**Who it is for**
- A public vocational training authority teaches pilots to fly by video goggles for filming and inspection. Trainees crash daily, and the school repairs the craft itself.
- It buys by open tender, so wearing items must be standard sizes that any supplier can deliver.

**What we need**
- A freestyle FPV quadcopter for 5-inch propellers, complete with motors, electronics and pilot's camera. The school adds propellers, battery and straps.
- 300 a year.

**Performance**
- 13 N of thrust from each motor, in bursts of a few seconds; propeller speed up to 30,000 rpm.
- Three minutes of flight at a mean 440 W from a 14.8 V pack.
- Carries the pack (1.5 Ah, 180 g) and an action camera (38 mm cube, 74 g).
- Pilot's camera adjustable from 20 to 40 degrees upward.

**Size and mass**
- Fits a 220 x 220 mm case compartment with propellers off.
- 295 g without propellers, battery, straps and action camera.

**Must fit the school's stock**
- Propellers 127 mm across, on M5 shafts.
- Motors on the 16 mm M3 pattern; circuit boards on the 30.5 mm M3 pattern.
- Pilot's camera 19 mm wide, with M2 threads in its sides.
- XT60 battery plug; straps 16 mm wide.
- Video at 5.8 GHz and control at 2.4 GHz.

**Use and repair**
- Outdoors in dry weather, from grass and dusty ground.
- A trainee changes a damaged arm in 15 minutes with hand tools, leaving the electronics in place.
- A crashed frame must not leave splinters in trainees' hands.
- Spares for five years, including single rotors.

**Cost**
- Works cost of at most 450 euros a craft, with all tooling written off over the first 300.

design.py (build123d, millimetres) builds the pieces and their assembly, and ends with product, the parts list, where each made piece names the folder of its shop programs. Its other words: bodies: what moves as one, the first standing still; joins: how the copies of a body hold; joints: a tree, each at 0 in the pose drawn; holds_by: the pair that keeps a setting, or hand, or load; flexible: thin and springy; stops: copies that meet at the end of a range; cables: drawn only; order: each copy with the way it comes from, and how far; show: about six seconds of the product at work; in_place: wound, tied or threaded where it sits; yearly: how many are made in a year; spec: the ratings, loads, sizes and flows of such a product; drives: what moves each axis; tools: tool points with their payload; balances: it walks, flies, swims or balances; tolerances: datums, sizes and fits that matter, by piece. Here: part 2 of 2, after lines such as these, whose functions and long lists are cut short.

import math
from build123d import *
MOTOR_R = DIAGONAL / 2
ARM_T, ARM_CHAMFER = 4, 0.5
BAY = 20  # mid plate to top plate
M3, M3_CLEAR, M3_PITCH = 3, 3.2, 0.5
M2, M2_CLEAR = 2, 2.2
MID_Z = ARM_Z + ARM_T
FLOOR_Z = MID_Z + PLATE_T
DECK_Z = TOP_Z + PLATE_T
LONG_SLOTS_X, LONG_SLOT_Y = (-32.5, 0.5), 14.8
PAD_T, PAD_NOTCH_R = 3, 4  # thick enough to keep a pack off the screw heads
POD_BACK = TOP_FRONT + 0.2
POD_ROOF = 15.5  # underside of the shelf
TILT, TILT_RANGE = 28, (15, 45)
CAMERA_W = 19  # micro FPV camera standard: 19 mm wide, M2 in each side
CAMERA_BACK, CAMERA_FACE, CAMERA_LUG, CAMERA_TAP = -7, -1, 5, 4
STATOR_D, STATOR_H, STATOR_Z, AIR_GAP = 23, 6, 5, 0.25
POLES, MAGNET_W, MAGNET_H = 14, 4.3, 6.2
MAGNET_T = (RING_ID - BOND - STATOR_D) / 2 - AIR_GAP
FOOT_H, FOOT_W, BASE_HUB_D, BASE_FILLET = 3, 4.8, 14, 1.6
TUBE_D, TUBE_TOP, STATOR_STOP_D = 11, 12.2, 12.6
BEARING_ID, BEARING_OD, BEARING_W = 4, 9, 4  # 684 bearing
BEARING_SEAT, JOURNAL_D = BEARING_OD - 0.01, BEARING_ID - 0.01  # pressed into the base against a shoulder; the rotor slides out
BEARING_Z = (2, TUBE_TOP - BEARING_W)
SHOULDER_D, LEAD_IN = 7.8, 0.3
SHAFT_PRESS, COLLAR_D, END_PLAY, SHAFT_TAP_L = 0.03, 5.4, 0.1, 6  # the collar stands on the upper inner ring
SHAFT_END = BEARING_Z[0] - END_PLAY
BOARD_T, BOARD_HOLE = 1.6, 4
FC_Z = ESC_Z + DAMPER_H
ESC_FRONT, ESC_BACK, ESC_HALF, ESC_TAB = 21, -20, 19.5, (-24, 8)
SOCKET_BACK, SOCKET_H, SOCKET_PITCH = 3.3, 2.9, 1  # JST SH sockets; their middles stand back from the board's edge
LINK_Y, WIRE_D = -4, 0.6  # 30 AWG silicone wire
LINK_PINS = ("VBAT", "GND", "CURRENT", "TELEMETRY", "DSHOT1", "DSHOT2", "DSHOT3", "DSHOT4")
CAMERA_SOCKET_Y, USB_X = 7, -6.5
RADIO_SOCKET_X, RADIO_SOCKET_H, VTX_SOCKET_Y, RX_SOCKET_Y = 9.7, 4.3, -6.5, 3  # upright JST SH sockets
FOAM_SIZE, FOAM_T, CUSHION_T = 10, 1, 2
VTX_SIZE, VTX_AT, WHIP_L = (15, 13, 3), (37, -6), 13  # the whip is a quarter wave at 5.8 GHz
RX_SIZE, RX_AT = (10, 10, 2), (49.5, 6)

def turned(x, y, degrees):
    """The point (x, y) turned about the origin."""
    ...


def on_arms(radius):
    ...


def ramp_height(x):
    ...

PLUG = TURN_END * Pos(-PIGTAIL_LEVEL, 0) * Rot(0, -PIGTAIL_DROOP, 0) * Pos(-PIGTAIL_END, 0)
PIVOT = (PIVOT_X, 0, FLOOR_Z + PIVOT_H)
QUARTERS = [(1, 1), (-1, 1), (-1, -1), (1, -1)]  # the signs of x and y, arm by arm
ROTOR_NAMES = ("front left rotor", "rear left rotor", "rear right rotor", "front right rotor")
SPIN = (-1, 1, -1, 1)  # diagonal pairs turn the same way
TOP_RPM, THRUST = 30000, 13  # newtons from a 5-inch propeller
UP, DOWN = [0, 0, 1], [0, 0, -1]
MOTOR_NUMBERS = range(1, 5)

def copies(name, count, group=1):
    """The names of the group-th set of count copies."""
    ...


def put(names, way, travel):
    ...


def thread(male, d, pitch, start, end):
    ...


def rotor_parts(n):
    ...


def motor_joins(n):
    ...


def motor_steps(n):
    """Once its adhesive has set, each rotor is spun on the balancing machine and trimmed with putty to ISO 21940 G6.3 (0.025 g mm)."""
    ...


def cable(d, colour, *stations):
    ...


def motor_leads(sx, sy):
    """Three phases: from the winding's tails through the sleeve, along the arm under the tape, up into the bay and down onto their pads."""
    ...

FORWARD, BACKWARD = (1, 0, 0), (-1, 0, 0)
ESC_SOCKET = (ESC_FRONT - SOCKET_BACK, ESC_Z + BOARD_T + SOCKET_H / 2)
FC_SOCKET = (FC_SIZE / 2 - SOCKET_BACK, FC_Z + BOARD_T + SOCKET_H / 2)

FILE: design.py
def link_wires():
    """A loop of eight wires from the speed controller's socket to the one above it."""
    (x0, z0), (x1, z1) = ESC_SOCKET, FC_SOCKET
    bend, start = (z1 - z0) / 2, ESC_FRONT + 1
    rows = [LINK_Y + (k - (len(LINK_PINS) - 1) / 2) * SOCKET_PITCH for k in range(len(LINK_PINS))]
    return [cable(WIRE_D, "black", ("frame", (x0, y, z0), FORWARD), ("frame", (start, y, z0), FORWARD), ("frame", (start + bend, y, z0 + bend), UP),
                  ("frame", (start, y, z1), BACKWARD), ("frame", (x1, y, z1), BACKWARD)) for y in rows]


def camera_wires():
    """Over the capacitor into the camera's back, with a loop of slack: enough for the tilt, and to lift the pod and pull the plug."""
    x, z = FC_SOCKET
    back_x, back_z = turned(CAMERA_BACK, -CAMERA_W / 4, TILT)
    ahead_x, ahead_z = turned(1, 0, TILT)
    loop = [(x, CAMERA_SOCKET_Y, z, 0), (28, CAMERA_SOCKET_Y, z, 0), (32, CAMERA_SOCKET_Y - 4, z, -90), (32, -4, z, -90), (36, -8, z, 0), (40, -4, z - 1, 90), (44, 0, z - 2.5, 0)]
    return [cable(WIRE_D, colour, *[("frame", (u + turned(0, y, way)[0], v + turned(0, y, way)[1], w), (*turned(1, 0, way), 0)) for u, v, w, way in loop],
                  ("camera", (PIVOT[0] + back_x, y, PIVOT[2] + back_z), (ahead_x, 0, ahead_z)))
            for y, colour in ((-SOCKET_PITCH, "red"), (0, "black"), (SOCKET_PITCH, "yellow"))]


def radio_wires():
    """Up from the flight controller's two upright sockets, forward under the pod's shelf, and down to transmitter and receiver."""
    plug, roof, deck, wires = FC_Z + BOARD_T + RADIO_SOCKET_H, FLOOR_Z + POD_ROOF - WIRE_D, FLOOR_Z + FOAM_T + WIRE_D / 2, []
    ends = ((VTX_SOCKET_Y, VTX_AT[0] - VTX_SIZE[0] / 2 + 1, deck + 1), (RX_SOCKET_Y, RX_AT[0] + 2, deck + RX_SIZE[2]))
    for socket_y, end_x, end_z in ends:
        for k, colour in enumerate(("red", "black", "yellow", "white")):  # pins 1 to 4, from the left: 5 V, ground and two signals
            y = socket_y + (1.5 - k) * SOCKET_PITCH
            wires.append(cable(WIRE_D, colour, ("frame", (RADIO_SOCKET_X, y, plug), UP), ("frame", (RADIO_SOCKET_X + 2, y, plug + 2), FORWARD),
                               ("frame", (POD_BACK, y, roof), FORWARD), ("frame", (end_x - 7, y, roof), FORWARD),
                               ("frame", (end_x - 3.5, y, (roof + end_z) / 2), DOWN), ("frame", (end_x, y, end_z), (1, 0, -0.5))))
    return wires


FRAME = {"material": "aluminium 7075-T6", "finish": "black anodised"}
MAGNET = {"material": "NdFeB", "finish": "nickel", "grams": 0.17}
ARC_MAGNET = f"arc magnet N52H, {MAGNET_H} x {MAGNET_W} x {MAGNET_T:.2f}"
STATOR = "wound stator 2306 for a brushless outrunner motor, 12 slots, 2450 KV, 16.8 V, 40 A"
FPV_CAMERA = "micro FPV camera 19 x 19, 5 V 0.6 W, M12 lens"
BLACK_STEEL = "blackened steel"

product = {
    "name": "FPV freestyle quadcopter, 5 inch",
    "yearly": 300,
    "pieces": {
        "Arm": {"folder": "arm", **FRAME},
        "Bottom plate": {"folder": "bottom_plate", **FRAME},
        "Mid plate": {"folder": "mid_plate", **FRAME},
        "Top plate": {"folder": "top_plate", **FRAME},
        "Battery pad": {"folder": "battery_pad", "material": "rubber EPDM", "finish": "#3c3c3e rubber"},
        "Pod": {"folder": "pod", "material": "PA12", "finish": "#e8141c plastic"},
        "Motor base": {"folder": "motor_base", "material": "aluminium 7075-T6", "finish": "black anodised"},
        "Rotor bell": {"folder": "bell", "material": "aluminium 7075-T6", "finish": "grey anodised"},
        "Rotor flux ring": {"folder": "flux_ring", "material": "mild steel S235", "finish": BLACK_STEEL},
        "Motor shaft": {"folder": "shaft", "material": "stainless steel 420", "finish": "stainless steel"},
        "Speed controller board": {"folder": "speed_controller", "material": "FR4", "finish": "black plastic"},
        "Flight controller board": {"folder": "flight_controller", "material": "FR4", "finish": "black plastic"},
        "Stator core": {"bought": STATOR, "material": "electrical steel", "finish": "#3a4a3c paint", "grams": 7.5},
        "Stator winding": {"bought": STATOR, "material": "copper", "finish": "copper", "grams": 6},
        "Rotor magnet": {"bought": f"{ARC_MAGNET}, north pole inside", **MAGNET},
        "Reversed rotor magnet": {"bought": f"{ARC_MAGNET}, south pole inside", **MAGNET},
        "Balancing putty": {"bought": "two-part epoxy balancing putty", "material": "epoxy", "finish": "#2a4a7a plastic", "grams": 0.005},
        "Bearing outer ring": {"bought": "BEARING 684"},
        "Bearing inner ring": {"bought": "BEARING 684"},
        "Shaft washer": {"bought": "shim ring 3 x 6 x 0.5, steel, DIN 988", "material": "steel strip, cold rolled", "finish": "steel", "grams": 0.08},
        "Shaft screw, thread lock": {"bought": "ISO7380 M3x5", "finish": BLACK_STEEL},
        "Motor screw, thread lock": {"bought": "button head motor screw M3 x 7, 10.9", "material": "steel", "finish": BLACK_STEEL, "grams": 0.55,
                                     "threads": [thread(True, M3, M3_PITCH, (0, 0, 0), (0, 0, -ARM_T - FOOT_H))]},
        "Plate screw, thread lock": {"bought": "ISO7380 M3x6", "finish": BLACK_STEEL},
        "Nose screw, nylon patch": {"bought": "ISO7380 M3x6", "finish": BLACK_STEEL},
        "Arm screw": {"bought": "ISO7380 M3x12", "finish": BLACK_STEEL},
        "Stack screw, thread lock": {"bought": "ISO7380 M3x25", "finish": BLACK_STEEL},
        "Camera screw, nylon patch": {"bought": "ISO4762 M2x5", "finish": BLACK_STEEL},
        "Cheek washer": {"bought": "ISO7089 M2", "finish": BLACK_STEEL},
        "Stack nut": {"bought": "CLINCH M3", "finish": BLACK_STEEL},
        "Lock nut": {"bought": "ISO10511 M3", "finish": BLACK_STEEL},
        "Nose insert": {"bought": "INSERT M3x4"},
        "Standoff": {"bought": "hexagon standoff M3 x 20, female-female, 5.5 across flats, aluminium", "material": "aluminium 6061", "finish": "black anodised",
                     "grams": 1.1, "threads": [thread(False, M3, M3_PITCH, (0, 0, 0), (0, 0, BAY))]},
        "Damper": {"bought": "silicone damper grommet M3 for flight stacks", "material": "silicone", "finish": "black rubber", "grams": 0.1},
        "Tape band": {"bought": "PVC insulating tape 15 mm", "material": "PVC", "finish": "#2c2c2c plastic", "grams": 0.3, "flexible": True},
        "Lead sleeve": {"bought": "heat-shrink sleeve 6 mm", "material": "polyolefin", "finish": "black rubber", "grams": 0.1, "flexible": True},
        "Inner sleeve": {"bought": "heat-shrink sleeve 6 mm, 7 long", "material": "polyolefin", "finish": "black rubber", "grams": 0.06, "flexible": True},
        "Thermal pad": {"bought": "soft thermal gap pad 23 x 4.5 x 4, 6 W/mK, insulating", "material": "silicone", "finish": "#3c3c3e rubber", "grams": 1.1},
        "Thermal tape": {"bought": "self-adhesive thermal pad 15 x 13 x 1, 3 W/mK, insulating", "material": "silicone", "finish": "#3c3c3e rubber", "grams": 0.5},
        "Lead saddle": {"bought": "self-adhesive foam pad 6 x 8 x 5", "material": "foam", "finish": "black rubber", "grams": 0.05},
        "Cable tie": {"bought": "cable tie 2.5 x 100, nylon, 80 N", "material": "pa66", "finish": "black plastic", "grams": 0.3, "flexible": True},
        "Foam tape": {"bought": "double-sided foam tape 10 x 10 x 1", "material": "foam", "finish": "black rubber", "grams": 0.05},
        "Capacitor cushion": {"bought": "double-sided foam tape 10 x 10 x 2", "material": "foam", "finish": "black rubber", "grams": 0.1},
        "Plus lead": {"bought": "silicone wire 12 AWG, red, 70 long", "material": "copper", "finish": "#8c1414 rubber", "grams": 2.9},  # both leads are supple, and drawn as they lie
        "Minus lead": {"bought": "silicone wire 12 AWG, black, 88 long", "material": "copper", "finish": "black rubber", "grams": 3.6},
        "Battery plug": {"bought": "XT60 plug, male, 60 A, for a 14.8 V 1.5 Ah battery", "material": "PA6", "finish": "black plastic", "grams": 3.5},
        "Capacitor": {"bought": "low-ESR electrolytic capacitor 1000 uF 35 V, 10 x 20", "material": "aluminium", "finish": "black plastic", "grams": 2.4},
        "Video transmitter": {"bought": "nano video transmitter 5.8 GHz 50 mW with whip antenna, 5 V 1.2 W", "material": "FR4", "finish": "nickel", "grams": 1.5},
        "Receiver": {"bought": "radio receiver 2.4 GHz with ceramic antenna, 5 V 0.3 W", "material": "FR4", "finish": "black plastic", "grams": 0.5},
        "Camera": {"bought": FPV_CAMERA, "material": "ABS", "finish": "black plastic", "grams": 5.5,
                   "threads": [thread(False, M2, 0.4, (0, side * CAMERA_W / 2, 0), (0, side * (CAMERA_W / 2 - CAMERA_TAP), 0)) for side in (1, -1)]},
        "Camera lens": {"bought": FPV_CAMERA, "material": "glass", "finish": "#7d8c99 plastic", "grams": 0.4},
    },
    "bodies": {"frame": ["Mid plate-1"], "camera": ["Camera-1", "Camera lens-1", *copies("Camera screw, nylon patch", 2)],
               **{name: rotor_parts(n) for n, name in zip(MOTOR_NUMBERS, ROTOR_NAMES)}},
    "joins": [*[join for n in MOTOR_NUMBERS for join in motor_joins(n)],
              ["Battery pad-1", "Top plate-1", "glue"],  # self-adhesive
              ["Nose insert-1", "Pod-1", "press"],  # knurled, and melted in with an iron
              ["Camera lens-1", "Camera-1", "glue"],  # it comes with the camera, in a barrel screwed into an M12 holder
              *[[lead, other, "solder"] for lead in ("Plus lead-1", "Minus lead-1") for other in ("Speed controller board-1", "Battery plug-1")],
              ["Capacitor-1", "Speed controller board-1", "solder"], *[["Capacitor cushion-1", other, "glue"] for other in ("Capacitor-1", "Mid plate-1")],
              *[[pad, other, "glue"] for pad, radio in (("Thermal tape-1", "Video transmitter-1"), ("Foam tape-1", "Receiver-1")) for other in (radio, "Mid plate-1")],
              *[[pad, "Mid plate-1", "glue"] for pad in ("Lead saddle-1", *copies("Thermal pad", 2))],  # self-adhesive
              *[["Cable tie-1", other, "tie"] for other in ("Plus lead-1", "Minus lead-1", "Mid plate-1")],
              *[[nut, "Mid plate-1", "press"] for nut in copies("Stack nut", 4)]],
    "joints": [*[{"name": name, "type": "hinge", "on": "frame", "moves": name, "at": [x, y, MID_Z + STATOR_Z], "axis": UP}
                 for name, (x, y) in zip(ROTOR_NAMES, on_arms(MOTOR_R))],
               {"name": "camera tilt", "type": "hinge", "on": "frame", "moves": "camera", "at": list(PIVOT), "axis": [0, -1, 0],
                "range": [t - TILT for t in TILT_RANGE], "holds_by": ["Camera screw, nylon patch-1", "Pod-1"]}],
    "stops": [{"joint": "camera tilt", "at": t - TILT, "between": ["Camera-1", "Pod-1"]} for t in TILT_RANGE],
    # At 2450 KV a motor gives 0.0039 N m an ampere: 13 A lasting, 40 A at peak.
    "drives": [{"joint": name, "by": [f"Stator core-{n}", f"Rotor flux ring-{n}"], "rated": 0.05, "peak": 0.15, "speed": TOP_RPM * 360 / 60}
               for n, name in zip(MOTOR_NUMBERS, ROTOR_NAMES)],
    "tools": [{"on": "Pod-1", "at": [42, 0, FLOOR_Z + ramp_height(42)], "payload_kg": 0.074},  # action camera
              {"on": "Battery pad-1", "at": [sum(LONG_SLOTS_X) / 2, 0, DECK_Z + PAD_T], "payload_kg": 0.18}],  # battery
    "balances": True,
    # Battery rail: 4S pack, 14.8 V, 30 A mean, 52 A at the motors' rating and up to 160 A for seconds, which an XT60 and 12 AWG bear. Pulling the plug switches off.
    # It has no fuse: the flight controller watches volts and current. The speed controller sheds its heat into the frame and the propellers' air stream.
    # 10 V, 0.1 A: regulator on the speed controller, for its four gate drivers.
    # 3.3 V, 2 A: converter on the speed controller, for its four processors and the shunt amplifier.
    # 5 V, 2 A: converter on the flight controller, fed through the link; camera 0.12 A, transmitter 0.24 A, receiver 0.06 A.
    # 3.3 V, 0.6 A: regulator on the flight controller, from 5 V or USB, for processor, gyroscope, overlay and memory.
    # Each motor: six MOSFETs and a DRV8300 on the speed controller, three 20 AWG leads; no encoder and no brake:
    # a comparator in its STM32G051 finds the zero crossings of the back EMF against a resistor star.
    # Link, eight wires: battery, ground, current, telemetry and four DShot commands.
    # Camera, three wires: 5 V, ground, video. Transmitter, four: 5 V, ground, video, control. Receiver, four: 5 V, ground, serial both ways; its failsafe stops the motors.
    # Link, camera and radio wires end in keyed JST SH plugs, which are not drawn
    "cables": [*[lead for signs in QUARTERS for lead in motor_leads(*signs)], *link_wires(), *camera_wires(), *radio_wires()],
    "order": [
        {"put": ["Bottom plate-1"]}, put(copies("Arm screw", 4), DOWN, 15),  # these four stand as pins for the arms and the mid plate
        *[put([arm], UP, 15) for arm in copies("Arm", 4)],
        {"group": "floor", "steps": [{"put": ["Mid plate-1"]}, put(copies("Stack nut", 4), UP, 8)]},
        put(["@floor"], UP, 10), put(copies("Stack screw, thread lock", 4), DOWN, 28), put(copies("Lock nut", 4), UP, 8),
        *[step for n in MOTOR_NUMBERS for step in motor_steps(n)],
        {"group": "speed controller", "steps": [{"put": ["Speed controller board-1"]}, put(copies("Damper", 4), DOWN, 8), put(["Plus lead-1", "Minus lead-1"], UP, 8),
                                                put(["Battery plug-1"], list(-Plane(PLUG).x_dir), 8), put(["Capacitor-1"], UP, 10)]},
        put(["Capacitor cushion-1", "Lead saddle-1", *copies("Thermal pad", 2)], UP, 10), put(["@speed controller"], UP, 25),
        {"put": copies("Inner sleeve", 4), "in_place": "threaded"},  # the motor leads are soldered now, while their pads lie open
        {"put": copies("Tape band", 4), "in_place": "wound"}, {"put": ["Cable tie-1"], "in_place": "tied"},
        put(copies("Standoff", 3), UP, 20), put(copies("Plate screw, thread lock", 3), DOWN, 15),
        {"group": "flight controller", "steps": [{"put": ["Flight controller board-1"]}, put(copies("Damper", 4, 2), UP, 8)]},
        put(["@flight controller"], UP, 20), put(copies("Lock nut", 4, 2), UP, 10),
        put(["Thermal tape-1", "Foam tape-1"], UP, 15), put(["Video transmitter-1", "Receiver-1"], UP, 15),
        {"group": "nose", "steps": [{"put": ["Pod-1"]}, put(["Nose insert-1"], DOWN, 8),
                                    {"put": ["Camera-1", "Camera lens-1"], "path": [[-8 * turned(1, 0, TILT)[0], 0, -8 * turned(1, 0, TILT)[1]], [0, 0, -35]]},
                                    *[put([f"{name}-{n}"], [0, side, 0], 12) for n, side in ((1, -1), (2, 1)) for name in ("Cheek washer", "Camera screw, nylon patch")]]},
        put(["@nose"], UP, 30), put(["Nose screw, nylon patch-1"], DOWN, 12),
        put(["Top plate-1"], UP, 20), put(copies("Plate screw, thread lock", 3, 2), UP, 12), put(["Battery pad-1"], UP, 15),
    ],
    "show": [{"move": {"camera tilt": TILT_RANGE[0] - TILT}, "seconds": 0.8}, {"move": {"camera tilt": TILT_RANGE[1] - TILT}, "seconds": 1},
             {"move": {"camera tilt": 0}, "seconds": 0.6},
             {"move": {name: 360 * way for name, way in zip(ROTOR_NAMES, SPIN)}, "seconds": 1.2},
             {"move": {name: 2520 * way for name, way in zip(ROTOR_NAMES, SPIN)}, "seconds": 2.6, "steady": True}],
    # Shoulder and journal keep the rotor's end play above 0.02.
    "tolerances": {"Motor base": {"general": "ISO 2768-fH", "datums": [[BASE_HUB_D / 2 - 1, 0, 0], [TUBE_D / 2, 0, STATOR_Z + STATOR_H / 2]],
                                  "features": [*[{"at": [0, 0, z + BEARING_W / 2], "size": "JS6", "ra": 0.8} for z in BEARING_Z],
                                               *[{"at": [(SHOULDER_D + BEARING_OD) / 4, 0, z], "place": 0.02} for z in (BEARING_Z[0] + BEARING_W, BEARING_Z[1])]]},
                   "Motor shaft": {"general": "ISO 2768-fH", "datums": [[(JOURNAL_D + COLLAR_D) / 4, 0, TUBE_TOP], [JOURNAL_D / 2, 0, BEARING_Z[1]]],
                                   "features": [{"at": [(M3 + JOURNAL_D - LEAD_IN) / 4, 0, SHAFT_END], "place": 0.02}]}},
    "spec": {"grams": 295,
             "size": [200, 200, None], "volts": 14.8, "watts": 440, "run_hours": 0.05, "rpm": TOP_RPM, "use": "outdoor",
             "mates": [[f"Motor shaft-{n}", "M5"] for n in MOTOR_NUMBERS],
             "loads": [{"on": f"Motor shaft-{n}", "newtons": THRUST, "way": UP} for n in MOTOR_NUMBERS]},
}
